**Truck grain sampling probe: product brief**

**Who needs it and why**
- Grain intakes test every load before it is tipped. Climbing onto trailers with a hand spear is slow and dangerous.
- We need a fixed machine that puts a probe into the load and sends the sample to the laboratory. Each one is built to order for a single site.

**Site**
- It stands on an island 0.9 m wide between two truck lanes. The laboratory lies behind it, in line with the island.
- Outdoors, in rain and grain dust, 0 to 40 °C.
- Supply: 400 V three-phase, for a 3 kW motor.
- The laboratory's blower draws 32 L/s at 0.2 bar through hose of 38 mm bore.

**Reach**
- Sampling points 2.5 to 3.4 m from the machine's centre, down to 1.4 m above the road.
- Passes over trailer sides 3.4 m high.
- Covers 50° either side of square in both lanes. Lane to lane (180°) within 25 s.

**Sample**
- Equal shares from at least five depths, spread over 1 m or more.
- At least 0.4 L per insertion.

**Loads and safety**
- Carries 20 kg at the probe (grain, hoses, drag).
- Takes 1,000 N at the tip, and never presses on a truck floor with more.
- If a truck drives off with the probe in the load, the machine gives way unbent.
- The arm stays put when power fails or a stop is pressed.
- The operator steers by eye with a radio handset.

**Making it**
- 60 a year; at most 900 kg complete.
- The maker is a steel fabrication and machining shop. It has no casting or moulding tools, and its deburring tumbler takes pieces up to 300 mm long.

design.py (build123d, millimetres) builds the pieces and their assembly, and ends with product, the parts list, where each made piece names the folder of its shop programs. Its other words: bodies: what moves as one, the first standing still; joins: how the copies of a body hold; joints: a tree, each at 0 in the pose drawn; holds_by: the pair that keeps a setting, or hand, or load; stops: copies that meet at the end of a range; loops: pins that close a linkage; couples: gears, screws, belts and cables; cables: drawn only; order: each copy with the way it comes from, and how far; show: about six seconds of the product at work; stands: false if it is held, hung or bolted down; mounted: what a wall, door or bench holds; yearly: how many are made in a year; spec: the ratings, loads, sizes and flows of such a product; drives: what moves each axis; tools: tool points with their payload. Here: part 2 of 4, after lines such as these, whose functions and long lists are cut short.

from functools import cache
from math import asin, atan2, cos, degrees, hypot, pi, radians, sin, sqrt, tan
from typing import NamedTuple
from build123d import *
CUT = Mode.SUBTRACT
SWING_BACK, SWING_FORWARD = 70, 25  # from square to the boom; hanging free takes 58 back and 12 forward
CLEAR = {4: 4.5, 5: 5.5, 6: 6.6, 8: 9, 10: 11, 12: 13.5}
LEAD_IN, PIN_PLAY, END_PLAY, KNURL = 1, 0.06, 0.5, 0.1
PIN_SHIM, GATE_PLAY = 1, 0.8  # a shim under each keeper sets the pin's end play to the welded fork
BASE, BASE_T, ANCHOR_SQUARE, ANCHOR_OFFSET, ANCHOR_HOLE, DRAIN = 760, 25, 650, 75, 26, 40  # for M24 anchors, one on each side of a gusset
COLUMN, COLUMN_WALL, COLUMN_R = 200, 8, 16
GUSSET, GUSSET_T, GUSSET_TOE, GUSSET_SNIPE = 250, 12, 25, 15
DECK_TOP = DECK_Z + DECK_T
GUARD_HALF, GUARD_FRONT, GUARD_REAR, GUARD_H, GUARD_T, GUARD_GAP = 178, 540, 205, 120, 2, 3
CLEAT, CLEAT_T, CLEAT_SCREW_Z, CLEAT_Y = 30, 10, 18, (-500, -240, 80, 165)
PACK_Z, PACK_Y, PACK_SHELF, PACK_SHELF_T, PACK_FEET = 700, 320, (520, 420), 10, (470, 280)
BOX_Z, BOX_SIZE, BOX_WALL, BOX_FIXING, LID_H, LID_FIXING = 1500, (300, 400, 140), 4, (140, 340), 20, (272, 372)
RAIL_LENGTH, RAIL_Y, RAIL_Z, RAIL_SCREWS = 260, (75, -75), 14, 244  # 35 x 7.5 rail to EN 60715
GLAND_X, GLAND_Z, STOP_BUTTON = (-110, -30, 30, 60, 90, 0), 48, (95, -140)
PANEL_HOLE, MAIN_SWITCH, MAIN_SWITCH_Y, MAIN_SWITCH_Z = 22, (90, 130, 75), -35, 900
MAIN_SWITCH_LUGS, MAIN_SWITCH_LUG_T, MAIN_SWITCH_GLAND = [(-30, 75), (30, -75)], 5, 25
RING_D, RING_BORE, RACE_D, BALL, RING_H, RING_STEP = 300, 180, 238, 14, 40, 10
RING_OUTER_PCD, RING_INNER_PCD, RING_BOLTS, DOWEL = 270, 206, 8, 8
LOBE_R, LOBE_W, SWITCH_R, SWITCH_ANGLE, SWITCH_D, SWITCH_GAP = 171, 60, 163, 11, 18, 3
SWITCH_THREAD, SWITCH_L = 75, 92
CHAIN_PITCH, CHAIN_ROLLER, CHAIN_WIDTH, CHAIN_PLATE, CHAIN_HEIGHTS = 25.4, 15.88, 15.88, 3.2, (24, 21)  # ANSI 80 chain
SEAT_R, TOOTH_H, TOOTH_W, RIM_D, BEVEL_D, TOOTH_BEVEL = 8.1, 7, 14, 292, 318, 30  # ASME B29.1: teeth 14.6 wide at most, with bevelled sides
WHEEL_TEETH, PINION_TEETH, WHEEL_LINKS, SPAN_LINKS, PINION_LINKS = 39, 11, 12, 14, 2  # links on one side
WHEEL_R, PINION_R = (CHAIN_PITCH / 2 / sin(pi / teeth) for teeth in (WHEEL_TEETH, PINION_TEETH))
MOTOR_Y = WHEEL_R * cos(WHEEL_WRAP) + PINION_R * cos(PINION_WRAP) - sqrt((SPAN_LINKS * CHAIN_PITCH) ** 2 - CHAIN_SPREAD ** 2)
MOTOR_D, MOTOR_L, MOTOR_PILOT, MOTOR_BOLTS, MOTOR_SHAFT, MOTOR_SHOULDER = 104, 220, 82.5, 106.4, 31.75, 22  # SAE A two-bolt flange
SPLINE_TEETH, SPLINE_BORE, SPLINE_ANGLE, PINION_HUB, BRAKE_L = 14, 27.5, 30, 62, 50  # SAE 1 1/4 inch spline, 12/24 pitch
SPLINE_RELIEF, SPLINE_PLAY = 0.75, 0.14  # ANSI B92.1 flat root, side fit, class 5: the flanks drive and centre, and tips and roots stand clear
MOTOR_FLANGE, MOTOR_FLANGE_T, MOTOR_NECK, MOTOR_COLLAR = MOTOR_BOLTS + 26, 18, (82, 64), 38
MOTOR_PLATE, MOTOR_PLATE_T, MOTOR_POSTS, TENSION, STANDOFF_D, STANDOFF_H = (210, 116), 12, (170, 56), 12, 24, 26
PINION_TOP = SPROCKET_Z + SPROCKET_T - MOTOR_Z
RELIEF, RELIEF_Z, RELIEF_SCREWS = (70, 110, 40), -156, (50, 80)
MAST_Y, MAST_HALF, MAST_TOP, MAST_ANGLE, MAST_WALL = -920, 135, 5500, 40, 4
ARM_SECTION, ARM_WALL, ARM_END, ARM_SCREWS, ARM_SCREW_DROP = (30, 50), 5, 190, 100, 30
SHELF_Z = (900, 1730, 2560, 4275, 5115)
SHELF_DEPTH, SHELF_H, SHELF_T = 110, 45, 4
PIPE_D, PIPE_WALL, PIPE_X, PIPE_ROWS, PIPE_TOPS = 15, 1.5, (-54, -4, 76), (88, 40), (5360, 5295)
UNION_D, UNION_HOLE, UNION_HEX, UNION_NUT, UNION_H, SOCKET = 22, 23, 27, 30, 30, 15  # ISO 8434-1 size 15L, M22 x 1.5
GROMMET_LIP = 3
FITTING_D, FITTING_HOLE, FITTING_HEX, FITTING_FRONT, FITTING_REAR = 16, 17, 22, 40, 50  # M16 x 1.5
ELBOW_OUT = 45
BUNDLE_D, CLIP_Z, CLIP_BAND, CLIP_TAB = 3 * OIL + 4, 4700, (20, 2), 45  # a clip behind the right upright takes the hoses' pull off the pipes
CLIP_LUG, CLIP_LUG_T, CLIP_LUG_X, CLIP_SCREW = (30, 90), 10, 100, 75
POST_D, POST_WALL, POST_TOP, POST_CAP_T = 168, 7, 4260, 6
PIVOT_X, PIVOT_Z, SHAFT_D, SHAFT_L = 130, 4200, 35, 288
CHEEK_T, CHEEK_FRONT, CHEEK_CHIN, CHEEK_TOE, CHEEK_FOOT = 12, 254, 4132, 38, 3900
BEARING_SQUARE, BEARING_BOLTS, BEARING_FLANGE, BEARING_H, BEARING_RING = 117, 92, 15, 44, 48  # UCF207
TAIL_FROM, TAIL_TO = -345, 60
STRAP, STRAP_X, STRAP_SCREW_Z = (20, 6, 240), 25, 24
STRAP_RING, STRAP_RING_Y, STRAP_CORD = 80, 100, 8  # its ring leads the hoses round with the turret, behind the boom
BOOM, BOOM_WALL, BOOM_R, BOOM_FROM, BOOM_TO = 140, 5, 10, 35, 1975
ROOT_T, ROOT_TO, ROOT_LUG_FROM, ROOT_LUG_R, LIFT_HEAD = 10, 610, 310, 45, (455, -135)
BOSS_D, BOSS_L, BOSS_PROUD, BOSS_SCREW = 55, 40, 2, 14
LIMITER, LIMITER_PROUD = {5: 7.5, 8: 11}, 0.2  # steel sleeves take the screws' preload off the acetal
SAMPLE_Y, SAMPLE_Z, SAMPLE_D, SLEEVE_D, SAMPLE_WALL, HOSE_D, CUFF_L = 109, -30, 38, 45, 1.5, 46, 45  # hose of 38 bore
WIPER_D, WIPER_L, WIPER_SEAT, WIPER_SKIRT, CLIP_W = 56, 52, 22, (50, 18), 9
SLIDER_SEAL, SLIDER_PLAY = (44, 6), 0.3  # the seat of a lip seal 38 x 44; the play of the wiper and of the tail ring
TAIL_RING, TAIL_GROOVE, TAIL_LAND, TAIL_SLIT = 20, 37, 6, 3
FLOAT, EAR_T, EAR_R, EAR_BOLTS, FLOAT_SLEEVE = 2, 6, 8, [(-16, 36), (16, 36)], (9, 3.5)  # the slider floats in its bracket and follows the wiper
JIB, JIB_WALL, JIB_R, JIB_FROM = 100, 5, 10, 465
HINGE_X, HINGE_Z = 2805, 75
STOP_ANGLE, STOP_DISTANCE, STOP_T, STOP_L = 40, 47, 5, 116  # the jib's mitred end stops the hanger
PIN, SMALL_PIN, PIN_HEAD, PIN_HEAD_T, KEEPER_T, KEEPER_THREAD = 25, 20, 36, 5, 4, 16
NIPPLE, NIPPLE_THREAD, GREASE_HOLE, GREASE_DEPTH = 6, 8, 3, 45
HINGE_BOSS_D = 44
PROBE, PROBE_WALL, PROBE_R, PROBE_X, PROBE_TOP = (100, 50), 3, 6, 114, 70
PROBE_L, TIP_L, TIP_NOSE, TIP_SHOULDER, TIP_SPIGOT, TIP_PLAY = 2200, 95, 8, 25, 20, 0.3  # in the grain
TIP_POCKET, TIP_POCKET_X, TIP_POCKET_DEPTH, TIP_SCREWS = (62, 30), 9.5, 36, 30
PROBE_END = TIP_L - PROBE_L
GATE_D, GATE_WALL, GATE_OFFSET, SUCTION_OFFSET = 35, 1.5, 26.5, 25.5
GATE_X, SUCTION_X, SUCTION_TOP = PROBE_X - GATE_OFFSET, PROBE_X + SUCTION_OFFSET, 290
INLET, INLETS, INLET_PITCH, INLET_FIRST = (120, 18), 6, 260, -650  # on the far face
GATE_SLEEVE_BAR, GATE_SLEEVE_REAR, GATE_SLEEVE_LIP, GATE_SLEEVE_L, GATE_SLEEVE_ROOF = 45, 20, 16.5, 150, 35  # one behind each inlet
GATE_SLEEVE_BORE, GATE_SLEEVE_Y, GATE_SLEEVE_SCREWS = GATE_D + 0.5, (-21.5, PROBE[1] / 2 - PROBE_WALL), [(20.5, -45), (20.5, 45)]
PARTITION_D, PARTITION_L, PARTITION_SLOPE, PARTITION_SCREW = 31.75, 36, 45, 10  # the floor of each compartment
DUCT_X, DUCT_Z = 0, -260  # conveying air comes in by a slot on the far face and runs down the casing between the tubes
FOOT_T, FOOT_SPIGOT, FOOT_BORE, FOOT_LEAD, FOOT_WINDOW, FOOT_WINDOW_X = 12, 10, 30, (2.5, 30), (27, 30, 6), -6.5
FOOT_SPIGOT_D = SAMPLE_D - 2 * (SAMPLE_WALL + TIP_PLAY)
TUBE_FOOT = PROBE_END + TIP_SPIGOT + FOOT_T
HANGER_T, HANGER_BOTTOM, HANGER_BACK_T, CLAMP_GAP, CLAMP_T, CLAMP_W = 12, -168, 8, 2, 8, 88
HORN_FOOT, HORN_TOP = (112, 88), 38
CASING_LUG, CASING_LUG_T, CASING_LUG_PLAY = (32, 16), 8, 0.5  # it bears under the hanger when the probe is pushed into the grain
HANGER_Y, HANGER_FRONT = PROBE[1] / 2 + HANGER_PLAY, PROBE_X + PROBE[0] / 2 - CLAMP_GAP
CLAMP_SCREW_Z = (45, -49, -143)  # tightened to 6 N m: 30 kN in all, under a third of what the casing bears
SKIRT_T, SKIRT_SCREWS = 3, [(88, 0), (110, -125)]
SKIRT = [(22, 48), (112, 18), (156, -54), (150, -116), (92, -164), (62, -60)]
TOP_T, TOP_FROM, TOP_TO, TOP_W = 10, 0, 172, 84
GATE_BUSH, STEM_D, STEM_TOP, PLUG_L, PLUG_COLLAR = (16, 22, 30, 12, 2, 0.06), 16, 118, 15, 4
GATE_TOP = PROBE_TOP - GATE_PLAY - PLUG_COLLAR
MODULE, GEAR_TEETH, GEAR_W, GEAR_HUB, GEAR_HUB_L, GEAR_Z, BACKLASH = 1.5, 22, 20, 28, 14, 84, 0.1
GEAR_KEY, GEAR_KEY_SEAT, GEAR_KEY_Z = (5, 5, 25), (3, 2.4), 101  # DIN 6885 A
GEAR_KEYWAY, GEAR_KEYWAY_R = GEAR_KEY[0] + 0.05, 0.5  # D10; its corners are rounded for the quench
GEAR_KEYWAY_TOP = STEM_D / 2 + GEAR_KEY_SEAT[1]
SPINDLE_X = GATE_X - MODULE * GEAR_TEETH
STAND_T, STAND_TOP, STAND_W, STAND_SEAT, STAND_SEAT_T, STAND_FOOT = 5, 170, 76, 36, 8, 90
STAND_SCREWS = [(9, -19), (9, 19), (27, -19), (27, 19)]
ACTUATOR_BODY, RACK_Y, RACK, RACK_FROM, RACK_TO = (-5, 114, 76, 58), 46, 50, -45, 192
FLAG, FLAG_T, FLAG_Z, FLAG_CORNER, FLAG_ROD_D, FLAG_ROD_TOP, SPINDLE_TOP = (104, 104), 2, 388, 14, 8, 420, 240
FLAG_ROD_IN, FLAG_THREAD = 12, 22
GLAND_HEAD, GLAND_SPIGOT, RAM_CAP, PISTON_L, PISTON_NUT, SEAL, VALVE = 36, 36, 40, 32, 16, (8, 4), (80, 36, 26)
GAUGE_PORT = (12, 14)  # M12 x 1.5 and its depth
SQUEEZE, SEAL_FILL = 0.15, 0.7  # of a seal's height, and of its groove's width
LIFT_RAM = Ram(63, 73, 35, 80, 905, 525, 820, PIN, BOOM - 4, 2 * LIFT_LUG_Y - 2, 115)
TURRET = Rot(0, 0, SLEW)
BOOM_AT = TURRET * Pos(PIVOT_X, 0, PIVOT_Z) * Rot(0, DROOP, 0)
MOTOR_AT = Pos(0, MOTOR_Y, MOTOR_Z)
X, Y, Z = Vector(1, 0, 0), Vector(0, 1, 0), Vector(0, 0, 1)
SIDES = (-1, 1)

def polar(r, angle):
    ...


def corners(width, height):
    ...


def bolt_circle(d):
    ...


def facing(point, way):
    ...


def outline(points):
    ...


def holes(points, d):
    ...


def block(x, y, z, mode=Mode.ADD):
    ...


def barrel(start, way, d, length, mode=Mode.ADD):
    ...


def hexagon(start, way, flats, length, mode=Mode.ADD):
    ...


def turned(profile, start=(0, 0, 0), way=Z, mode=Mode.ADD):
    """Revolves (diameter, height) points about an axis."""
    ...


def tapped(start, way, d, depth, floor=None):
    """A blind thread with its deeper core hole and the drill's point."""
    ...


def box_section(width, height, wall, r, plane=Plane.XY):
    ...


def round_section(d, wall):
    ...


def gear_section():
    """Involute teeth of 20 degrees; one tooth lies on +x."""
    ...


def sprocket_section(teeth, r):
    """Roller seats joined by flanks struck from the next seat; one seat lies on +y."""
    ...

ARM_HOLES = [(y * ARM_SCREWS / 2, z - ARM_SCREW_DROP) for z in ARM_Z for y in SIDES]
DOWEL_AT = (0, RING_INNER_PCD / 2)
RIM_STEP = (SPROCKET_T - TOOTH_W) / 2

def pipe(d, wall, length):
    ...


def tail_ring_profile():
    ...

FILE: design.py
def make_tail_ring():
    """Slit, so that it snaps into the slider's groove; it keeps the two steel tubes apart."""
    with BuildPart() as ring:
        turned(tail_ring_profile())
        block((0, SLEEVE_D), (-TAIL_SLIT / 2, TAIL_SLIT / 2), (0, TAIL_RING), CUT)
    return ring.part


def make_slider_ear():
    z, r = EAR_BOLTS[0][1], SAMPLE_D / 2 + EAR_R
    with BuildPart() as ear:
        with BuildSketch():
            with Locations((0, -r)):
                RectangleRounded(2 * r, r + z + EAR_R, EAR_R, align=(Align.CENTER, Align.MIN))
            holes([(0, 0)], SAMPLE_D + 0.4)
            holes(EAR_BOLTS, 6)
        extrude(amount=EAR_T)
    return ear.part


# ---------------------------------------------------------------- hanger and probe

CASING_L = PROBE_TOP - PROBE_END
INLET_Z = [INLET_FIRST - k * INLET_PITCH for k in range(INLETS)]
PARTITION_Z = [z - INLET[0] / 2 - PARTITION_L for z in INLET_Z]
STAND_H = STAND_TOP - STAND_SEAT_T - PROBE_TOP - TOP_T
SPIGOT = [size - 2 * (PROBE_WALL + TIP_PLAY) for size in PROBE]
CLAMP_BOLTS = [(side * (HANGER_Y + HANGER_T / 2), z) for side in SIDES for z in CLAMP_SCREW_Z]
GEAR_SCREW_Z = GEAR_W + GEAR_HUB_L / 2


def make_hanger_plate():
    """Its slanted edge lands on the stop plate; the flat foot of its horn lands on the jib."""
    normal = SWING_BACK - STOP_ANGLE
    slant = [((-STOP_DISTANCE - z * sin(radians(normal))) / cos(radians(normal)), z) for z in (-32, HANGER_BOTTOM)]
    horn = [Vector(-x, JIB / 2 - HINGE_Z).rotate(Axis.Z, -SWING_FORWARD) for x in HORN_FOOT]
    with BuildPart() as plate:
        with BuildSketch():
            outline([*slant, (HANGER_FRONT, HANGER_BOTTOM), (HANGER_FRONT, PROBE_TOP), (TOP_FROM, PROBE_TOP), (-30, HORN_TOP), (horn[0].X, HORN_TOP), *[(p.X, p.Y) for p in horn]])
            holes([(0, 0)], HINGE_BOSS_D + 0.3)
            holes(SKIRT_SCREWS, 5)
        extrude(amount=HANGER_T)
        for z in CLAMP_SCREW_Z:
            tapped((HANGER_FRONT, z, HANGER_T / 2), -X, 6, 14)
    return plate.part


def make_hanger_back():
    with BuildPart() as back:
        with BuildSketch():
            Rectangle(2 * HANGER_Y, PROBE_TOP - HANGER_BOTTOM)
        extrude(amount=HANGER_BACK_T)
    return back.part


def make_clamp_plate():
    with BuildPart() as plate:
        with BuildSketch():
            with Locations((0, HANGER_BOTTOM)):
                RectangleRounded(CLAMP_W, PROBE_TOP - HANGER_BOTTOM - 1, 4, align=(Align.CENTER, Align.MIN))
            holes(CLAMP_BOLTS, CLEAR[6])
        extrude(amount=CLAMP_T)
    return plate.part


def make_skirt():
    with BuildPart() as skirt:
        with BuildSketch() as sketch:
            outline(SKIRT)
            fillet(sketch.vertices().sort_by(Axis.X)[3:], 4 * SKIRT_T + 40)
            holes(SKIRT_SCREWS, CLEAR[5])
        extrude(amount=SKIRT_T)
    return skirt.part


def side_slots(places, y):
    """Upright slots at (x, z), to be cut toward +y."""
    with BuildSketch(Plane.XZ.offset(-y)) as slots:
        with Locations(*places):
            SlotOverall(*INLET, rotation=90)
    return slots.sketch


def make_probe_casing():
    with BuildPart() as casing:
        extrude(box_section(*PROBE, PROBE_WALL, PROBE_R), CASING_L)
        extrude(side_slots([(-GATE_OFFSET, z - PROBE_END) for z in INLET_Z] + [(DUCT_X, DUCT_Z - PROBE_END)], 0), PROBE[1], Y, mode=CUT)
        for z in INLET_Z:
            for x, rise in GATE_SLEEVE_SCREWS:
                barrel((x - GATE_OFFSET, 0, z + rise - PROBE_END), Y, CLEAR[4], PROBE[1], CUT)
        for side in SIDES:
            barrel((side * TIP_SCREWS / 2, -PROBE[1] / 2, TIP_SPIGOT / 2), Y, CLEAR[5], PROBE[1], CUT)
    return casing.part


def make_casing_lug():
    with BuildPart() as lug:
        with BuildSketch():
            Rectangle(*CASING_LUG, align=(Align.CENTER, Align.MAX))
        extrude(amount=CASING_LUG_T)
    return lug.part


def make_gate_sleeve():
    """Screwed to the casing behind an inlet, it carries and seals the gate tube. Its front is open to the air duct, and its roof sheds grain."""
    (near, far), front, half = GATE_SLEEVE_Y, GATE_SLEEVE_BAR - GATE_SLEEVE_REAR, GATE_SLEEVE_L / 2
    top = half + GATE_SLEEVE_BAR * tan(radians(GATE_SLEEVE_ROOF))
    with BuildPart() as sleeve:
        with BuildSketch(Plane.XZ.offset(-near)):
            outline([(-GATE_SLEEVE_REAR, -half), (front, -half), (front, half), (-GATE_SLEEVE_REAR, top)])
        extrude(amount=near - far)
        chamfer(sleeve.edges().filter_by(Axis.Z).group_by(Axis.X)[0], PROBE_R - PROBE_WALL)
        turned([(0, -half), (GATE_SLEEVE_BORE + 2 * LEAD_IN, -half), (GATE_SLEEVE_BORE, LEAD_IN - half), (GATE_SLEEVE_BORE, top), (0, top)], mode=CUT)
        extrude(side_slots([(0, 0)], 0), far, Y, mode=CUT)
        block((0, front), (-INLET[1] / 2, INLET[1] / 2), (-half, top), CUT)
        block((GATE_SLEEVE_LIP, front), (near, 0), (-half, top), CUT)
        for x, z in GATE_SLEEVE_SCREWS:
            barrel((x, 0, z), Y, 4, far, CUT)
    return sleeve.part


def make_gate_tube():
    """Its slots face the inlets, and each compartment fills. A quarter turn cuts them off and empties them into the air duct."""
    with BuildPart() as tube:
        extrude(round_section(GATE_D, GATE_WALL), GATE_TOP - TUBE_FOOT)
        extrude(side_slots([(0, z - TUBE_FOOT) for z in INLET_Z], 0), GATE_D, Y, mode=CUT)
        for z in PARTITION_Z:
            barrel((0, 0, z + PARTITION_SCREW - TUBE_FOOT), X, CLEAR[4], GATE_D, CUT)
    return tube.part


def make_partition():
    """Its top falls to the lower end of the slot, so that the compartment runs empty."""
    r = PARTITION_D / 2
    with BuildPart() as partition:
        barrel((0, 0, 0), Z, PARTITION_D, PARTITION_L + 2 * PARTITION_D)
        split(bisect_by=Plane((0, r, PARTITION_L), z_dir=(0, sin(radians(PARTITION_SLOPE)), cos(radians(PARTITION_SLOPE)))), keep=Keep.BOTTOM)
        tapped((r, 0, PARTITION_SCREW), -X, 4, 10)
    return partition.part


def gear_key(z):
    """The key's outline on the floor of its seat."""
    with BuildSketch(Plane.YZ.offset(STEM_D / 2 - GEAR_KEY_SEAT[0])) as section:
        with Locations((0, z)):
            SlotOverall(GEAR_KEY[2], GEAR_KEY[0], rotation=90)
    return section.sketch


def gate_plug_profile():
    seat, stem, top = GATE_D - 2 * GATE_WALL - TIP_PLAY, STEM_D - 0.03, STEM_TOP - GATE_TOP
    return [(0, -PLUG_L), (seat - 2, -PLUG_L), (seat, LEAD_IN - PLUG_L), (seat, 0), (GATE_D - 1, 0), (GATE_D - 1, PLUG_COLLAR), (stem, PLUG_COLLAR),
            (stem, top - LEAD_IN), (stem - 2, top), (0, top)]


def make_gate_plug():
    with BuildPart() as plug:
        turned(gate_plug_profile())
        extrude(gear_key(GEAR_KEY_Z - GATE_TOP), GEAR_KEY[1], mode=CUT)
    return plug.part


def make_suction_pipe():
    return pipe(SAMPLE_D, SAMPLE_WALL, SUCTION_TOP - TUBE_FOOT)


def make_probe_top():
    with BuildPart() as plate:
        with BuildSketch():
            with Locations((TOP_FROM - 6, 0)):
                RectangleRounded(TOP_TO - TOP_FROM + 6, TOP_W, 4, align=(Align.MIN, Align.CENTER))
            holes([(GATE_X, 0), (SPINDLE_X, 0)], GATE_BUSH[1])
            holes([(SUCTION_X, 0)], SAMPLE_D + 0.3)
        extrude(amount=TOP_T)
    return plate.part


def make_probe_foot():
    """The gate tube stands on its face and the suction pipe on its spigot; grain and air fall through the window between them."""
    top, taper = FOOT_T + FOOT_SPIGOT, 2 * FOOT_LEAD[0] * tan(radians(FOOT_LEAD[1]))
    with BuildPart() as foot:
        with BuildSketch():
            RectangleRounded(*SPIGOT, PROBE_R)
            with Locations((FOOT_WINDOW_X, 0)):
                RectangleRounded(*FOOT_WINDOW, mode=CUT)
        extrude(amount=FOOT_T)
        turned([(0, FOOT_T), (FOOT_SPIGOT_D, FOOT_T), (FOOT_SPIGOT_D, top - FOOT_LEAD[0]), (FOOT_SPIGOT_D - taper, top), (0, top)], (SUCTION_OFFSET, 0, 0))
        barrel((SUCTION_OFFSET, 0, 0), Z, FOOT_BORE, top, CUT)
    return foot.part


def make_probe_tip():
    """A wedge; in its pocket the conveying air picks the sample up and turns into the suction pipe."""
    half = PROBE[0] / 2
    with BuildPart() as tip:
        with BuildSketch(Plane.XZ):
            outline([(-half, 0), (-half, -TIP_SHOULDER), (-TIP_NOSE / 2, -TIP_L), (TIP_NOSE / 2, -TIP_L), (half, -TIP_SHOULDER), (half, 0)])
        extrude(amount=PROBE[1] / 2, both=True)
        with BuildSketch():
            RectangleRounded(*SPIGOT, PROBE_R)
        extrude(amount=TIP_SPIGOT)
        with BuildSketch(Plane.XY.offset(TIP_SPIGOT)):
            with Locations((TIP_POCKET_X, 0)):
                SlotOverall(*TIP_POCKET)
        extrude(amount=-TIP_POCKET_DEPTH, mode=CUT)
        for side in SIDES:
            barrel((side * TIP_SCREWS / 2, -PROBE[1] / 2, TIP_SPIGOT / 2), Y, 5, PROBE[1], CUT)
    return tip.part


def make_stand_cheek():
    with BuildPart() as cheek:
        with BuildSketch():
            outline([(0, 0), (STAND_FOOT, 0), (STAND_SEAT, STAND_H), (0, STAND_H)])
        extrude(amount=STAND_T)
    return cheek.part


def make_stand_seat():
    with BuildPart() as seat:
        with BuildSketch():
            Rectangle(STAND_SEAT, STAND_W, align=(Align.MIN, Align.CENTER))
            holes(STAND_SCREWS, 6)
        extrude(amount=STAND_SEAT_T)
    return seat.part


def make_gate_gear():
    with BuildPart() as gear:
        extrude(gear_section(), GEAR_W)
        barrel((0, 0, GEAR_W), Z, GEAR_HUB, GEAR_HUB_L)
        barrel((0, 0, 0), Z, STEM_D, GEAR_W + GEAR_HUB_L, CUT)
        with BuildSketch():
            RectangleRounded(GEAR_KEYWAY_TOP, GEAR_KEYWAY, GEAR_KEYWAY_R, align=(Align.MIN, Align.CENTER))
        extrude(amount=GEAR_W + GEAR_HUB_L, mode=CUT)
        barrel((0, 0, GEAR_SCREW_Z), -Y, 6, GEAR_HUB / 2, CUT)
    return gear.part


def make_flag_rod():
    """Its foot is threaded M8 into the actuator's spindle."""
    with BuildPart() as rod:
        barrel((0, 0, -FLAG_ROD_IN), Z, FLAG_ROD_D, FLAG_ROD_TOP - SPINDLE_TOP + FLAG_ROD_IN)
    return rod.part


def make_flag():
    x, y = FLAG[0] / 2, FLAG[1] / 2
    with BuildPart() as flag:
        with BuildSketch():
            outline([(FLAG_CORNER - x, -y), (x - FLAG_CORNER, -y), (x, FLAG_CORNER - y), (x, y), (-x, y), (-x, FLAG_CORNER - y)])
        extrude(amount=FLAG_T)
    return flag.part


# ---------------------------------------------------------------- bought: fasteners and fittings

HEX_HEAD = {6: (10, 4), 8: (13, 5.3), 10: (16, 6.4), 12: (18, 7.5)}  # across flats, height
CAP_HEAD = {4: (7, 3), 5: (8.5, 4), 6: (10, 5), 8: (13, 6), 12: (18, 10)}  # diameter, key


@cache
def make_hex_bolt(d, length):
    with BuildPart() as bolt:
        hexagon((0, 0, 0), Z, *HEX_HEAD[d])
        barrel((0, 0, 0), -Z, d, length)
    return bolt.part


@cache
def make_cap_screw(d, length):
    head, key = CAP_HEAD[d]
    with BuildPart() as screw:
        turned([(0, -length), (d, -length), (d, 0), (head, 0), (head, 0.9 * d), (head - 0.2 * d, d), (0, d)])
        hexagon((0, 0, d), -Z, key, 0.55 * d, CUT)
    return screw.part


@cache
def make_button_screw(d, length):
    with BuildPart() as screw:
        turned([(0, -length), (d, -length), (d, 0), (1.9 * d, 0), (1.9 * d, 0.1 * d), (1.5 * d, 0.37 * d), (0.8 * d, 0.55 * d), (0, 0.55 * d)])
        hexagon((0, 0, 0.55 * d), -Z, 0.6 * d, 0.35 * d, CUT)
    return screw.part


@cache
def make_set_screw(d, length):
    with BuildPart() as screw:
        turned([(0, -length), (d - 1.2, -length), (d, 0.6 - length), (d, 0), (0, 0)])
        hexagon((0, 0, 0), -Z, d / 2, 0.39 * length, CUT)
    return screw.part


def make_nut(d, flats, height):
    with BuildPart() as nut:
        hexagon((0, 0, 0), Z, flats, height)
        barrel((0, 0, 0), Z, d, height, CUT)
    return nut.part


def make_washer(bore, d, t):
    return pipe(d, (d - bore) / 2, t)


def make_limiter(d, length):
    outer = LIMITER[d] + KNURL
    return pipe(outer, (outer - CLEAR[d]) / 2, length + LIMITER_PROUD)


def make_gear_key():
    with BuildPart() as key:
        extrude(gear_key(GEAR_KEY_Z - GEAR_Z), GEAR_KEY[1])
    return key.part


def make_dowel():
    with BuildPart() as dowel:
        turned([(0, 0), (DOWEL - 1.6, 0), (DOWEL, 0.8), (DOWEL, 49.2), (DOWEL - 1.6, 50), (0, 50)])
    return dowel.part


def make_bulkhead_fitting():
    with BuildPart() as fitting:
        hexagon((0, 0, 0), Z, FITTING_HEX, 8)
        turned([(0, -FITTING_REAR), (FITTING_D, -FITTING_REAR), (FITTING_D, 8), (13, 8), (13, 14), (17, 14), (17, FITTING_FRONT), (0, FITTING_FRONT)])
        barrel((0, 0, -FITTING_REAR), Z, 8, FITTING_REAR + FITTING_FRONT, CUT)
    return fitting.part


def make_pipe_union():
    with BuildPart() as union:
        hexagon((0, 0, 0), Z, UNION_HEX, UNION_H)
        turned([(0, -FITTING_REAR), (17, -FITTING_REAR), (17, -22), (UNION_D, -22), (UNION_D, 0), (0, 0)])
        barrel((0, 0, UNION_H), -Z, PIPE_D, SOCKET, CUT)
        barrel((0, 0, UNION_H), -Z, 10, UNION_H + FITTING_REAR, CUT)
    return union.part


def make_grommet(bore, hole, sheet):
    """z = 0 is the sheet's underside."""
    outer, top = hole + GROMMET_LIP, sheet + GROMMET_LIP
    with BuildPart() as grommet:
        turned([(bore, -GROMMET_LIP), (hole, -GROMMET_LIP), (outer, -1), (outer, 0), (hole, 0), (hole, sheet), (outer, sheet), (outer, sheet + 1), (hole, top), (bore, top)])
    return grommet.part


def make_bundle_clip():
    """z = 0 is the face that its tab lies on."""
    width, t = CLIP_BAND
    with BuildPart() as clip:
        block((-width / 2, width / 2), (-width / 2, CLIP_TAB), (0, t))
        barrel((-width / 2, CLIP_TAB, BUNDLE_D / 2 + t), X, BUNDLE_D + 2 * t, width)
        barrel((-width / 2, CLIP_TAB, BUNDLE_D / 2 + t), X, BUNDLE_D, width, CUT)
        barrel((0, 0, 0), Z, CLEAR[6], t, CUT)
    return clip.part


def make_hose_strap():
    """About its screw; its loose end hangs down."""
    width, t, length = STRAP
    neck = STRAP_RING_Y - (STRAP_RING + STRAP_CORD) / 2
    with BuildPart() as strap:
        block((-width / 2, width / 2), (neck - length, neck), (0, t))
        with Locations(facing((0, STRAP_RING_Y, t / 2), X)):
            Torus((STRAP_RING + STRAP_CORD) / 2, STRAP_CORD / 2)
        barrel((0, 0, 0), Z, CLEAR[6], t, CUT)
    return strap.part


def nipple(start, way):
    """DIN 71412 A, above its thread."""
    hexagon(start, way, 7, 3)
    turned([(0, 3), (4.5, 3), (4.5, 5.5), (6.5, 7), (6.5, 8), (4, 10), (0, 10)], start, way)


def make_grease_nipple():
    with BuildPart() as part:
        nipple((0, 0, 0), Z)
        barrel((0, 0, 0), -Z, NIPPLE, 5.5)
    return part.part


def make_slider_seal():
    """At its free height; its lip is squeezed on the slider."""
    outer, width = SLIDER_SEAL[0], SLIDER_SEAL[1] - 0.5
    with BuildPart() as seal:
        turned([(SAMPLE_D + 1, 0), (outer, 0), (outer, width), (SAMPLE_D + 1, width), (outer + (SAMPLE_D - outer) / (1 - SQUEEZE), width - 1)])
    return seal.part


def make_pipe_elbow():
    with BuildPart() as elbow:
        block((-11, 11), (-11, 11), (-12, 11))
        hexagon((0, 0, -12), -Z, UNION_HEX, 2 * SOCKET - 12)
        hexagon((0, 11, 0), Y, 19, 12)
        barrel((0, 23, 0), Y, 17, ELBOW_OUT - 23)
        barrel((0, 0, -SOCKET), -Z, PIPE_D, SOCKET, CUT)
        barrel((0, 0, 6), -Z, 10, SOCKET + 6, CUT)
        barrel((0, 0, 0), Y, 8, ELBOW_OUT, CUT)
    return elbow.part


@cache
def make_hose_cuff(d):
    """A sample hose's end with its worm-drive clip; z = 0 is the pipe's end."""
    outer = d + HOSE_D - SAMPLE_D
    with BuildPart() as cuff:
        turned([(d, -CUFF_L), (outer, -CUFF_L), (outer, -20), (outer + 3, -20), (outer + 3, -8), (outer, -8), (outer, 0), (d, 0)])
        barrel((-12, -outer / 2 - 4, -14), X, 10, 24)
    return cuff.part


def make_worm_clip(d):
    with BuildPart() as clip:
        extrude(round_section(d + 1.4, 0.7), CLIP_W)
        barrel((d / 2 + 4.8, -12, CLIP_W / 2), Y, CLIP_W, 24)
    return clip.part


# ---------------------------------------------------------------- bought: slew drive and bearings

RACE_Z = (RING_H + RING_STEP / 2) / 2


def make_outer_ring():
    with BuildPart() as ring:
        extrude(round_section(RING_D, (RING_D - RACE_D) / 2 - 2), RING_H)
        with Locations((0, 0, RACE_Z)):
            Torus(RACE_D / 2, BALL / 2 + 0.05, mode=CUT)
        for x, y in bolt_circle(RING_OUTER_PCD):
            barrel((x, y, 0), Z, 12, 28, CUT)
    return ring.part


def make_inner_ring():
    top = RING_H + RING_STEP
    with BuildPart() as ring:
        turned([(RING_BORE, RING_STEP / 2), (RACE_D - 4, RING_STEP / 2), (RACE_D - 4, top), (RING_BORE, top)])
        with Locations((0, 0, RACE_Z)):
            Torus(RACE_D / 2, BALL / 2)
        for x, y in bolt_circle(RING_INNER_PCD):
            barrel((x, y, top), -Z, 12, 28, CUT)
        barrel((*DOWEL_AT, top), -Z, DOWEL, 12, CUT)
    return ring.part


BRAKE_PORT, DRAIN_PORT = ((0, y, -MOTOR_L - BRAKE_L - 20) for y in (30, 0))


def make_slew_motor():
    """z = 0 is its flange's face; the brake is its rear end."""
    with BuildPart() as motor:
        with BuildSketch():
            SlotOverall(MOTOR_FLANGE, 50)
            Circle(MOTOR_D / 2)
        extrude(amount=-MOTOR_FLANGE_T)
        turned([(0, -MOTOR_L), (MOTOR_D - 8, -MOTOR_L), (MOTOR_D, 4 - MOTOR_L), (MOTOR_D, -MOTOR_NECK[1]), (MOTOR_NECK[0], -MOTOR_NECK[1]), (MOTOR_NECK[0], 0),
                (MOTOR_PILOT, 0), (MOTOR_PILOT, 6), (0, 6)])
        block((-RELIEF[0] / 2, RELIEF[0] / 2), (0, -MOTOR_D / 2), (-MOTOR_L, RELIEF_Z + RELIEF[1] / 2))
        turned([(0, 0), (MOTOR_D - 8, 0), (MOTOR_D, 4), (MOTOR_D, BRAKE_L - 4), (MOTOR_D - 8, BRAKE_L), (0, BRAKE_L)], (0, 0, -MOTOR_L), -Z)
        for port in (BRAKE_PORT, DRAIN_PORT):
            hexagon(port, Z, 14, 22)
        barrel((0, 0, 6), -Z, MOTOR_COLLAR + 0.1, 90, CUT)
        for side in SIDES:
            barrel((side * MOTOR_BOLTS / 2, 0, 0), -Z, CLEAR[12], MOTOR_FLANGE_T, CUT)
            barrel((side * RELIEF_SCREWS[0] / 2, -MOTOR_D / 2, RELIEF_Z + RELIEF_SCREWS[1] / 2), Y, 8, 16, CUT)
            barrel((side * RELIEF_SCREWS[0] / 2, -MOTOR_D / 2, RELIEF_Z - RELIEF_SCREWS[1] / 4), Y, 8, 16, CUT)
    return motor.part


def spline_section(minor, major, play=0.0):
    pitch_r = (SPLINE_BORE + MOTOR_SHAFT) / 4
    half, slope = (pi * pitch_r / SPLINE_TEETH + play) / 2, tan(radians(SPLINE_ANGLE - 90 / SPLINE_TEETH))
    flank = [(x, half - (x - pitch_r) * slope) for x in (major / 2 + 1, minor / 2 - 1)]
    with BuildSketch(Plane.XY.offset(MOTOR_SHOULDER)) as section:
        with PolarLocations(0, SPLINE_TEETH):
            outline(flank + [(x, -y) for x, y in flank[::-1]])
        Circle(minor / 2)
        Circle(major / 2, mode=Mode.INTERSECT)
    return section.sketch


def make_motor_shaft():
    end = PINION_TOP - 1
    with BuildPart() as shaft:
        barrel((0, 0, -84), Z, MOTOR_COLLAR, 84 + MOTOR_SHOULDER)
        extrude(spline_section(SPLINE_BORE - SPLINE_RELIEF, MOTOR_SHAFT), end - MOTOR_SHOULDER)
        barrel((0, 0, end), -Z, 8, KEEPER_THREAD, CUT)
    return shaft.part


def make_motor_sprocket():
    with BuildPart() as sprocket:
        with BuildSketch(Plane.XY.offset(PINION_TOP - RIM_STEP)):
            add(sprocket_section(PINION_TEETH, PINION_R), rotation=180)
        extrude(amount=-TOOTH_W)
        barrel((0, 0, MOTOR_SHOULDER), Z, PINION_HUB, PINION_TOP - MOTOR_SHOULDER)
        extrude(spline_section(SPLINE_BORE, MOTOR_SHAFT + SPLINE_RELIEF, SPLINE_PLAY), PINION_TOP, mode=CUT)
    return sprocket.part


def make_chain():
    wheel = [Vector(polar(WHEEL_R, 90 - 360 * k / WHEEL_TEETH)) for k in range(WHEEL_LINKS + 1)]
    pinion = [Vector(polar(PINION_R, 360 * k / PINION_TEETH - 90)) + Y * MOTOR_Y for k in range(PINION_LINKS, -1, -1)]
    right = wheel + [wheel[-1] + (pinion[0] - wheel[-1]) * k / SPAN_LINKS for k in range(1, SPAN_LINKS)] + pinion
    pins = right + [Vector(-p.X, p.Y) for p in right[-2:0:-1]]
    links = [Pos((a + b) / 2) * Rot(0, 0, degrees(atan2(b.Y - a.Y, b.X - a.X))) for a, b in zip(pins, pins[1:] + pins[:1])]
    inner, plate = CHAIN_WIDTH / 2, CHAIN_PLATE
    with BuildPart() as chain:
        with BuildSketch():
            with Locations(*pins):
                Circle(CHAIN_ROLLER / 2)
        extrude(amount=inner + plate, both=True)
        for k, width in enumerate(CHAIN_HEIGHTS):
            with BuildSketch(Plane.XY.offset(inner + k * plate), Plane.XY.offset(-inner - (k + 1) * plate)):
                with Locations(*links[k::2]):
                    SlotCenterToCenter(CHAIN_PITCH, width)
            extrude(amount=plate)
    return chain.part


RELIEF_BOLTS = [(side * RELIEF_SCREWS[0] / 2, z) for side in SIDES for z in (RELIEF_SCREWS[1] / 2, -RELIEF_SCREWS[1] / 4)]
RELIEF_PORTS = [(side * 15, -RELIEF[1] / 2 - 35, RELIEF[2] / 2) for side in SIDES]


def make_relief_valve():
    """Two overcentre valves hold the slew and give way at their setting."""
    with BuildPart() as valve:
        with BuildSketch():
            RectangleRounded(*RELIEF[:2], 3)
            holes(RELIEF_BOLTS, CLEAR[8])
        extrude(amount=RELIEF[2])
        turned([(0, 0), (18, 0), (18, 20), (32, 20), (32, 38), (0, 38)], (RELIEF[0] / 2, 0, RELIEF[2] / 2), X)
        for port in RELIEF_PORTS:
            hexagon(port, Y, 19, 35)
    return valve.part


def make_limit_switch():
    with BuildPart() as switch:
        turned([(0, -SWITCH_L), (12, -SWITCH_L), (12, -SWITCH_THREAD), (SWITCH_D, -SWITCH_THREAD), (SWITCH_D, 0), (0, 0)])
    return switch.part


def make_bearing_housing():
    with BuildPart() as housing:
        with BuildSketch():
            RectangleRounded(BEARING_SQUARE, BEARING_SQUARE, (BEARING_SQUARE - BEARING_BOLTS) / 2)
            holes(corners(BEARING_BOLTS, BEARING_BOLTS), 14)
        extrude(amount=BEARING_FLANGE)
        turned([(0, BEARING_FLANGE), (96, BEARING_FLANGE), (88, 28), (78, 32), (0, 32)])
        nipple((0, 45, 21), Y)
        barrel((0, 0, 0), Z, BEARING_RING + 0.1, BEARING_H, CUT)
        with Locations((0, 0, 18)):
            Torus(BEARING_RING / 2 + 3, 5.55, mode=CUT)
    return housing.part

def make_bearing_insert():
    with BuildPart() as insert:
        turned([(SHAFT_D, 1), (BEARING_RING, 1), (BEARING_RING, BEARING_H), (SHAFT_D, BEARING_H)])
        with Locations((0, 0, 18)):
            Torus(BEARING_RING / 2 + 3, 5.5)
        barrel((0, 0, BEARING_H - 6), Y, 8, BEARING_RING / 2, CUT)
    return insert.part


# ---------------------------------------------------------------- bought: cylinders and gate actuator

def eye(ram, x, width):
    barrel((x, -width / 2, 0), Y, 2 * ram.pin, width)
    barrel((x, -width / 2, 0), Y, ram.pin, width, CUT)


def make_ram_barrel(ram):
    mouth, neck = ram.nose - GLAND_HEAD, min(ram.rear_eye, ram.barrel) - 2
    with BuildPart() as part:
        turned([(0, 0.7 * ram.pin), (0.7 * neck, 0.7 * ram.pin), (neck, RAM_CAP - 4), (ram.barrel, RAM_CAP - 2),
                (ram.barrel, mouth), (ram.bore, mouth), (ram.bore, RAM_CAP + 6), (0, RAM_CAP + 6)], way=X)
        eye(ram, 0, ram.rear_eye)
    return part.part


def ring_profile(inner, outer, start, width):
    return [(inner, start), (outer, start), (outer, start + width), (inner, start + width)]


def gland_grooves(ram):
    """Floor and running diameter, start and width for the wiper, the rod seal and the static O-ring."""
    return [(ram.rod + 2 * SEAL[1], ram.rod, ram.nose - SEAL[0] - 2, SEAL[0]),
            (ram.rod + 2 * SEAL[1], ram.rod, ram.nose - GLAND_HEAD + 4, SEAL[0]),
            (ram.bore - 5, ram.bore, ram.nose - GLAND_HEAD - GLAND_SPIGOT + 8, 4)]


def make_ram_gland(ram):
    shoulder = ram.nose - GLAND_HEAD
    with BuildPart() as gland:
        turned([(ram.rod + 0.1, shoulder - GLAND_SPIGOT), (ram.bore, shoulder - GLAND_SPIGOT), (ram.bore, shoulder), (ram.gland, shoulder),
                (ram.gland, ram.nose - 3), (ram.gland - 6, ram.nose), (ram.rod + 0.1, ram.nose)], way=X)
        for groove in gland_grooves(ram):
            turned(ring_profile(*groove), way=X, mode=CUT)
    return gland.part


def make_ram_seal(floor, face, start, width):
    """At its free height, before it is squeezed."""
    with BuildPart() as seal:
        turned(ring_profile(floor, floor + (face - floor) / (1 - SQUEEZE), start, SEAL_FILL * width), way=X)
    return seal.part


PISTON_REAR = RAM_CAP + 8 + PISTON_NUT


def piston_groove(ram):
    return ram.bore - 2 * SEAL[1], ram.bore, PISTON_REAR + (PISTON_L - SEAL[0]) / 2, SEAL[0]


def make_ram_piston(ram):
    """With the stop tube that sets the stroke."""
    tube = ram.rod + 10
    with BuildPart() as piston:
        turned([(0.6 * ram.rod, PISTON_REAR), (ram.bore - 0.1, PISTON_REAR), (ram.bore - 0.1, PISTON_REAR + PISTON_L), (tube, PISTON_REAR + PISTON_L), (tube, ram.piston_x),
                (ram.rod, ram.piston_x), (ram.rod, PISTON_REAR + PISTON_L), (0.6 * ram.rod, PISTON_REAR + PISTON_L)], way=X)
        turned(ring_profile(*piston_groove(ram)), way=X, mode=CUT)
    return piston.part


def make_ram_nut(ram):
    with BuildPart() as nut:
        hexagon((PISTON_REAR, 0, 0), -X, ram.rod, PISTON_NUT)
        barrel((PISTON_REAR, 0, 0), -X, 0.6 * ram.rod, PISTON_NUT, CUT)
    return nut.part


def make_ram_rod(ram):
    neck, tail = min(ram.rod, ram.rod_eye - 2), RAM_CAP + 6
    with BuildPart() as rod:
        turned([(0, tail), (0.6 * ram.rod, tail), (0.6 * ram.rod, PISTON_REAR + PISTON_L), (ram.rod, PISTON_REAR + PISTON_L), (ram.rod, ram.closed - 2.4 * ram.pin),
                (neck - 1, ram.closed - 2.2 * ram.pin), (neck - 1, ram.closed - 0.7 * ram.pin), (0, ram.closed - 0.7 * ram.pin)], way=X)
        eye(ram, ram.closed, ram.rod_eye)
    return rod.part


def valve_ports(ram):
    return [(ram.valve_x + side * VALVE[0] / 4, 0, ram.barrel / 2 + VALVE[2] + 25) for side in SIDES]


def make_ram_valve(ram):
    """The load-holding valve with its steel feed pipe to the gland."""
    top, end = ram.barrel / 2, ram.nose - GLAND_HEAD / 2
    pipe_z = top + 13
    with BuildPart() as valve:
        block((ram.valve_x - VALVE[0] / 2, ram.valve_x + VALVE[0] / 2), (-VALVE[1] / 2, VALVE[1] / 2), (top - 4, top + VALVE[2]))
        for port in valve_ports(ram):
            hexagon(port, -Z, 19, 25)
        barrel((ram.valve_x, 0, pipe_z), X, 12, end - ram.valve_x)
        barrel((end, 0, top), Z, 16, 22)
        for x in range(int(ram.valve_x) + 280, int(end) - 150, 310):
            block((x, x + 12), (-7, 7), (top - 1, pipe_z + 7))
        barrel((0, 0, 0), X, ram.barrel, ram.nose, CUT)
        barrel((ram.nose, 0, 0), -X, ram.gland, GLAND_HEAD, CUT)
    return valve.part


FLOOR_PORT = (LIFT_RAM.valve_x + VALVE[0] / 4, VALVE[1] / 2, (LIFT_RAM.barrel + VALVE[2]) / 2)  # on the far side


def make_lift_valve():
    """With a port on the rod side for the floor-sensing switch."""
    with BuildPart() as valve:
        add(make_ram_valve(LIFT_RAM))
        barrel(FLOOR_PORT, -Y, *GAUGE_PORT, CUT)
    return valve.part


ACTUATOR_TOP = STAND_TOP + ACTUATOR_BODY[3]
ACTUATOR_PORTS = [(ACTUATOR_BODY[0] - 40, -22, STAND_TOP + 40), (RACK_FROM - 30, RACK_Y, STAND_TOP + RACK / 2)]


def make_gate_actuator():
    rear, front, width, height = ACTUATOR_BODY
    with BuildPart() as actuator:
        block((rear, front), (-width / 2, width / 2), (STAND_TOP, ACTUATOR_TOP))
        block((rear + 45, front - 18), (-width / 2 - 4, 0), (STAND_TOP + 12, ACTUATOR_TOP - 12))
        barrel((SPINDLE_X, 0, STAND_TOP), -Z, 34, STAND_TOP - STEM_TOP - 6)
        barrel((RACK_FROM, RACK_Y, STAND_TOP + RACK / 2), X, RACK - 8, RACK_TO - RACK_FROM)
        for x in (RACK_FROM, RACK_TO - 16):
            block((x, x + 16), (RACK_Y - RACK / 2, RACK_Y + RACK / 2), (STAND_TOP, STAND_TOP + RACK))
        for y, z in corners(RACK - 12, RACK - 12):
            barrel((RACK_FROM - 4, RACK_Y + y, STAND_TOP + RACK / 2 + z), X, 6, RACK_TO - RACK_FROM + 8)
        for port in ACTUATOR_PORTS:
            hexagon(port, X, 14, 42)
        barrel((SPINDLE_X, 0, ACTUATOR_TOP), -Z, 22.1, ACTUATOR_TOP - GEAR_Z, CUT)
        barrel((SPINDLE_X, 0, STAND_TOP + 12), Z, 36.2, 30, CUT)
        for x, y in STAND_SCREWS:
            barrel((x, y, STAND_TOP), Z, CLEAR[6], height, CUT)
            barrel((x, y, ACTUATOR_TOP), -Z, 11, 7, CUT)
    return actuator.part


def make_actuator_spindle():
    """Its lower end runs in the probe's top plate, beside the gate's stem."""
    foot, shoulder = PROBE_TOP + 1, STEM_TOP
    with BuildPart() as spindle:
        turned([(0, foot), (STEM_D - 0.03, foot), (STEM_D - 0.03, shoulder), (22, shoulder), (22, STAND_TOP + 12.1), (36, STAND_TOP + 12.1), (36, STAND_TOP + 41.9),
                (22, STAND_TOP + 41.9), (22, SPINDLE_TOP), (0, SPINDLE_TOP)])
        extrude(gear_key(GEAR_KEY_Z), GEAR_KEY[1], mode=CUT)
        barrel((0, 0, SPINDLE_TOP), -Z, FLAG_ROD_D, 16, CUT)
    return spindle.part


# ---------------------------------------------------------------- bought: power unit and controls

TANK, TANK_WALL, TANK_LID, PUMP_X, MANIFOLD_X, MANIFOLD, VALVE_PITCH = (440, 340, 280), 3, 8, -90, 135, 70, 55
PACK_TOP, MANIFOLD_END = TANK[2] + TANK_LID, 135
STATION_Y = [(k - 1.5) * VALVE_PITCH for k in range(4)]  # slew, lift, reach, gate
MANIFOLD_PORTS = [(MANIFOLD_X + MANIFOLD / 2 + 30, y, PACK_TOP + z) for y in STATION_Y for z in (20, 50)]
FILTER_AT, LID_PORT, SANDWICH_H = (45, 132), 40, 40
PUMP_OUTLET, PRESSURE_PORT = (PUMP_X + 74, 0, PACK_TOP - 140), (MANIFOLD_X, 0, PACK_TOP - 30)
RETURN_PORT, FILTER_INLET = (MANIFOLD_X + 15, MANIFOLD_END + 30, PACK_TOP + 25), (FILTER_AT[0], FILTER_AT[1] + 55, PACK_TOP + 25)
DRAIN_INLET = (195, -150, PACK_TOP + 25)
RELEASE_PORT = (MANIFOLD_X + 22, -MANIFOLD_END - 20, PACK_TOP + 56)  # the pump's pressure, to the slew's parking brake
VALVE_Z = [PACK_TOP + MANIFOLD + SANDWICH_H * plates for plates in (0, 1, 1, 0)]  # lift and reach stand on reducing valves
PUMP_HOLE = 14.5
PUMP_BOLTS = [(PUMP_X + x, y) for x, y in (polar(215 / 2, a) for a in range(45, 360, 90))]  # IEC 100 B5 flange
MANIFOLD_BOLTS = [(MANIFOLD_X + side * 20, side * 120) for side in SIDES]
VALVE_BOLTS = corners(40.5, 31.5)  # ISO 4401-03
JUNCTION = (15, -135, PACK_TOP + 30)
JUNCTION_BOLTS = [(JUNCTION[0] + x, JUNCTION[1] + 4) for x in (-10, 60)]
MODULES = {  # rail, x, width, height, depth
    "Power supply": (0, -95, 40, 120, 105), "Controller": (0, -10, 110, 100, 70), "Safety relay": (0, 62, 23, 100, 105), "Radio receiver": (0, 96, 35, 90, 60),
    "Circuit breaker": (1, -88, 54, 85, 70), "Contactor": (1, -30, 45, 110, 95), "Blower relay": (1, -1, 6, 80, 75), "Terminal block": (1, 55, 100, 50, 45)}


def make_tank():
    with BuildPart() as tank:
        with BuildSketch():
            RectangleRounded(PACK_FEET[0] + 30, TANK[1], 10)
            holes(corners(*PACK_FEET), CLEAR[10])
        extrude(amount=TANK_WALL + 1)
        extrude(box_section(*TANK[:2], TANK_WALL, 12), TANK[2])
        block((-190, -160), (TANK[1] / 2, TANK[1] / 2 + 14), (110, 240))
    return tank.part


def make_tank_lid():
    """With filler, return filter and a drain port; the pressure hose comes up through it to the manifold."""
    with BuildPart() as lid:
        with BuildSketch(Plane.XY.offset(TANK[2])):
            RectangleRounded(*TANK[:2], 12)
            holes([(PUMP_X, 0)], 182)
            holes([PRESSURE_PORT[:2]], LID_PORT)
            holes(MANIFOLD_BOLTS, 8)
            holes(JUNCTION_BOLTS, 4)
        extrude(amount=TANK_LID)
        for x, y in PUMP_BOLTS:
            barrel((x, y, PACK_TOP), -Z, 24, 2 * TANK_LID)
            barrel((x, y, PACK_TOP), -Z, 12, 2 * TANK_LID, CUT)
        turned([(0, 0), (40, 0), (40, 20), (64, 20), (64, 55), (0, 60)], (-182, 135, PACK_TOP))
        turned([(0, -130), (50, -130), (50, 0), (66, 0), (66, 45), (0, 45)], (*FILTER_AT, PACK_TOP))
        hexagon(FILTER_INLET, -Y, 22, 30)
        hexagon(DRAIN_INLET, -Z, 14, 25)
    return lid.part


def make_pump():
    """With bellhousing and suction strainer."""
    with BuildPart() as pump:
        turned([(0, -90), (110, -90), (181, -20), (181, 0), (250, 0), (250, 12), (0, 12)], (PUMP_X, 0, PACK_TOP))
        block((PUMP_X - 44, PUMP_X + 44), (-50, 50), (PACK_TOP - 190, PACK_TOP - 90))
        hexagon(PUMP_OUTLET, -X, 22, 30)
        barrel((PUMP_X, 0, PACK_TOP - 190), -Z, 24, 45)
        barrel((PUMP_X - 45, 0, PACK_TOP - 245), X, 50, 120)
        for x, y in PUMP_BOLTS:
            barrel((x, y, PACK_TOP), Z, PUMP_HOLE, 12, CUT)
    return pump.part


def make_pump_motor():
    with BuildPart() as motor:
        turned([(0, 0), (250, 0), (250, 15), (150, 15), (164, 45), (164, 240), (186, 240), (186, 310), (160, 335), (0, 335)], (PUMP_X, 0, PACK_TOP + 12))
        with Locations((PUMP_X, 0, PACK_TOP + 155)):
            with PolarLocations(85, 20):
                Box(14, 4, 180)
        block((PUMP_X - 50, PUMP_X + 50), (-140, -70), (PACK_TOP + 100, PACK_TOP + 200))
        for x, y in PUMP_BOLTS:
            barrel((x, y, PACK_TOP), Z, PUMP_HOLE, 30, CUT)
    return motor.part


def make_manifold():
    """Oil comes in from below and leaves by the far end; the relief valve is in the near end, and a throttle sets each axis's speed."""
    with BuildPart() as manifold:
        block((MANIFOLD_X - MANIFOLD / 2, MANIFOLD_X + MANIFOLD / 2), (-MANIFOLD_END, MANIFOLD_END), (PACK_TOP, PACK_TOP + MANIFOLD))
        for port in MANIFOLD_PORTS:
            hexagon(port, -X, 19, 30)
        hexagon(PRESSURE_PORT, Z, 22, 30)
        hexagon(RETURN_PORT, -Y, 22, 30)
        hexagon(RELEASE_PORT, Y, 14, 20)
        hexagon((MANIFOLD_X, -MANIFOLD_END, PACK_TOP + 35), -Y, 24, 45)
        for station in STATION_Y:
            turned([(0, 0), (14, 0), (14, 14), (22, 14), (22, 28), (0, 28)], (MANIFOLD_X - MANIFOLD / 2, station, PACK_TOP + 52), -X)
        for x, y in MANIFOLD_BOLTS:
            barrel((x, y, PACK_TOP), Z, CLEAR[8], MANIFOLD, CUT)
        for station in STATION_Y:
            for x, y in VALVE_BOLTS:
                barrel((MANIFOLD_X + x, station + y, PACK_TOP + MANIFOLD), -Z, 5, 12, CUT)
    return manifold.part


def make_reducing_valve(cartridges):
    """A sandwich plate under a solenoid valve. With one cartridge, its other end is a plugged gauge port on the reduced line."""
    with BuildPart() as valve:
        block((-MANIFOLD / 2, MANIFOLD / 2), (-23, 23), (0, SANDWICH_H))
        for side in SIDES[-cartridges:]:
            hexagon((side * MANIFOLD / 2, 0, SANDWICH_H / 2), X * side, 24, 45)
        if cartridges == 1:
            hexagon((-MANIFOLD / 2, 0, SANDWICH_H / 2), -X, 17, 6)
        for x, y in VALVE_BOLTS:
            barrel((x, y, 0), Z, CLEAR[5], SANDWICH_H, CUT)
    return valve.part


def make_valve_junction():
    with BuildPart() as junction:
        block((JUNCTION[0] - 20, JUNCTION[0] + 70), (JUNCTION[1] - 22, JUNCTION[1] + 12), (PACK_TOP, JUNCTION[2]))
        for x, y in JUNCTION_BOLTS:
            barrel((x, y, PACK_TOP), Z, CLEAR[4], 30, CUT)
    return junction.part


def make_pressure_switch():
    with BuildPart() as switch:
        turned([(0, -10), (GAUGE_PORT[0], -10), (GAUGE_PORT[0], 0), (19, 0), (19, 10), (32, 10), (32, 55), (0, 55)])
    return switch.part


def make_solenoid_valve():
    """With a coil and a plug at each end."""
    with BuildPart() as valve:
        block((-35, 35), (-23, 23), (0, 52))
        barrel((-100, 0, 26), X, 44, 200)
        for side in SIDES:
            block((side * 40, side * 68), (-14, 14), (40, 85))
        for x, y in VALVE_BOLTS:
            barrel((x, y, 0), Z, CLEAR[5], 52, CUT)
    return valve.part


def make_control_box():
    width, height, depth = BOX_SIZE
    with BuildPart() as box:
        with BuildSketch():
            RectangleRounded(width, height, 10)
            holes(corners(*BOX_FIXING), CLEAR[8])
        extrude(amount=BOX_WALL)
        extrude(box_section(width, height, BOX_WALL, 10), depth)
        for x, y in corners(*LID_FIXING):
            barrel((x, y, 0), Z, 22, depth)
            barrel((x, y, depth), -Z, 6, 20, CUT)
        for x, y in corners(RAIL_SCREWS, 2 * RAIL_Y[0]):
            barrel((x, y, 0), Z, 14, RAIL_Z)
            barrel((x, y, RAIL_Z), -Z, 4, 11, CUT)
        for x in GLAND_X:
            barrel((x, -height / 2, GLAND_Z), Y, 16, BOX_WALL, CUT)
    return box.part


def make_control_lid():
    with BuildPart() as lid:
        extrude(box_section(*BOX_SIZE[:2], BOX_WALL, 10), LID_H)
        with BuildSketch(Plane.XY.offset(LID_H)):
            RectangleRounded(*BOX_SIZE[:2], 10)
            holes([STOP_BUTTON], PANEL_HOLE)
        extrude(amount=-BOX_WALL)
        for x, y in corners(*LID_FIXING):
            barrel((x, y, 0), Z, 22, LID_H)
            barrel((x, y, 0), Z, CLEAR[6], LID_H, CUT)
    return lid.part


def make_din_rail():
    with BuildPart() as rail:
        with BuildSketch(Plane.YZ):
            outline([(-13.5, 0), (13.5, 0), (13.5, 6.5), (17.5, 6.5), (17.5, 7.5), (12.5, 7.5), (12.5, 1), (-12.5, 1), (-12.5, 7.5), (-17.5, 7.5), (-17.5, 6.5), (-13.5, 6.5)])
        extrude(amount=RAIL_LENGTH / 2, both=True)
        for side in SIDES:
            barrel((side * RAIL_SCREWS / 2, 0, 0), Z, CLEAR[4], 1, CUT)
    return rail.part


def make_module(name):
    """A rail-mounted module with its clip and a step at each end for its terminals."""
    width, height, depth = MODULES[name][2:]
    with BuildPart() as module:
        block((-width / 2, width / 2), (-height / 2, height / 2), (3, 0.65 * depth))
        block((-width / 2, width / 2), (-height / 4, height / 4), (0.65 * depth, depth))
        block((-width, width), (-17.5, 17.5), (6.5, 7.5), CUT)
        block((-width, width), (-17, 17), (0, 6.5), CUT)
        for side in SIDES:
            block((-width, width), (side * 18.7, side * 20), (0, 20), CUT)
            block((-width, width), (side * 16.3, side * 17.5), (7.5, 20), CUT)
    return module.part


def make_stop_button():
    with BuildPart() as button:
        turned([(0, -45), (21.6, -45), (21.6, -14), (22, -14), (22, 0), (30, 0), (30, 12), (18, 12), (18, 20), (40, 20), (40, 28), (28, 34), (0, 35)])
    return button.part


def make_main_switch():
    """In its own housing, with a gland at each end; its handle has a hole for the padlock."""
    width, height, depth = MAIN_SWITCH
    with BuildPart() as switch:
        with BuildSketch():
            with Locations(*MAIN_SWITCH_LUGS):
                RectangleRounded(16, 24, 4)
            holes(MAIN_SWITCH_LUGS, CLEAR[5])
        extrude(amount=MAIN_SWITCH_LUG_T)
        with BuildSketch():
            RectangleRounded(width, height, 6)
        extrude(amount=depth)
        for side in SIDES:
            hexagon((0, side * height / 2, depth / 2), Y * side, 22, MAIN_SWITCH_GLAND)
        barrel((0, 0, depth), Z, 60, 12)
        block((-6, 6), (-28, 28), (depth + 12, depth + 30))
        barrel((-6, 18, depth + 21), X, 8, 12, CUT)
    return switch.part


def make_earth_lug():
    with BuildPart() as lug:
        with BuildSketch():
            Circle(8)
            Rectangle(5, 26, align=(Align.CENTER, Align.MIN))
            holes([(0, 0)], 8.4)
        extrude(amount=1)
        barrel((0, 14, 3), Y, 6, 12)
    return lug.part


def make_cable_gland():
    with BuildPart() as gland:
        hexagon((0, 0, 0), Z, 19, 3.5)
        turned([(0, -8), (16, -8), (16, 3.5), (15.2, 3.5), (15.2, 5.5), (21.2, 5.5), (21.2, 19), (15.2, 25), (0, 25)])
        barrel((0, 0, -8), Z, 10.5, 33, CUT)
    return gland.part


# ---------------------------------------------------------------- places

WORLD = Location()
UPRIGHT = Rot(90, 0, 0)


def pair(frame, x, z, inner, t):
    """Two plates, one on each side, with their inner faces that far from the middle."""
    return [frame * Pos(x, y, z) * UPRIGHT for y in (-inner, inner + t)]


def across(frame, x, z=0):
    return frame * Pos(x, 0, z) * Plane.YZ.location


def sideways(frame, x, y, z, side):
    """z points to that side, y up."""
    return frame * Plane((x, y, z), (-side, 0, 0), (0, side, 0)).location


def bracket_at(x, side):
    return BOOM_AT * Plane((x, 0, 0), (0, side, 0), (-1, 0, 0)).location


def spread(frames, points, z):
    return [frame * Pos(x, y, z) for frame in frames for x, y in points]


def pin_at(frame, x, z, size, flat):
    """The pin's place, with its head on the far side and its flat at that angle, and its keeper's."""
    head = sideways(frame, x, size[1] / 2, z, -1) * Rot(0, 0, flat)
    return head, head * Pos(0, 0, size[1] + PIN_SHIM + END_PLAY)


GUSSETS = [Rot(0, 0, a) * Pos(COLUMN / 2, GUSSET_T / 2, BASE_T) * UPRIGHT for a in range(0, 360, 90)]
GUSSETS += [Plane((side * COLUMN / 4 + GUSSET_T / 2, COLUMN / 2, PACK_Z - PACK_SHELF_T), Y, -X).location for side in SIDES]
CLEATS = [Plane((side * (GUARD_HALF - GUARD_T), y, DECK_TOP), (0, -side, 0), (-side, 0, 0)).location for y in CLEAT_Y for side in SIDES]
ARM_SEATS = [facing((side * (COLUMN / 2 + ARM_WALL), y, z), X * side) for side in SIDES for y, z in ARM_HOLES]
RELIEF_AT = MOTOR_AT * Plane((0, -MOTOR_D / 2, RELIEF_Z), X, -Y).location
PIPES = [[(x, MAST_Y - row) for x in PIPE_X] for row in PIPE_ROWS]
SHELVES = [Pos(0, MAST_Y, z - SHELF_T) for z in SHELF_Z[:-1]]
GROMMETS = [Pos(x, y, z - SHELF_T) for z in SHELF_Z[1:] for x, y in PIPES[0] + PIPES[1]]
CLIP_LUG_AT = Plane((CLIP_LUG_X + CLIP_LUG_T, MAST_Y + MAST_WALL, CLIP_Z), Z, -X).location
CLIP_AT = CLIP_LUG_AT * Pos(0, CLIP_SCREW, CLIP_LUG_T)
TAIL_AT = across(TURRET * Pos(0, -MAST_ANGLE / 2, POST_TOP + POST_CAP_T), TAIL_FROM)
STRAP_AT = TAIL_AT * Plane((0, STRAP_SCREW_Z, STRAP_X), Z, -X).location
JACK_AT = sideways(WORLD, 0, MOTOR_Y + MOTOR_PLATE[1] / 2, DECK_TOP, 1)
BEARINGS = [sideways(TURRET, PIVOT_X, side * (POST_D / 2 + CHEEK_T), PIVOT_Z, side) for side in SIDES]
BOSSES = [sideways(BOOM_AT, 0, side * (BOOM / 2 + ROOT_T + BOSS_PROUD), 0, -side) for side in SIDES]
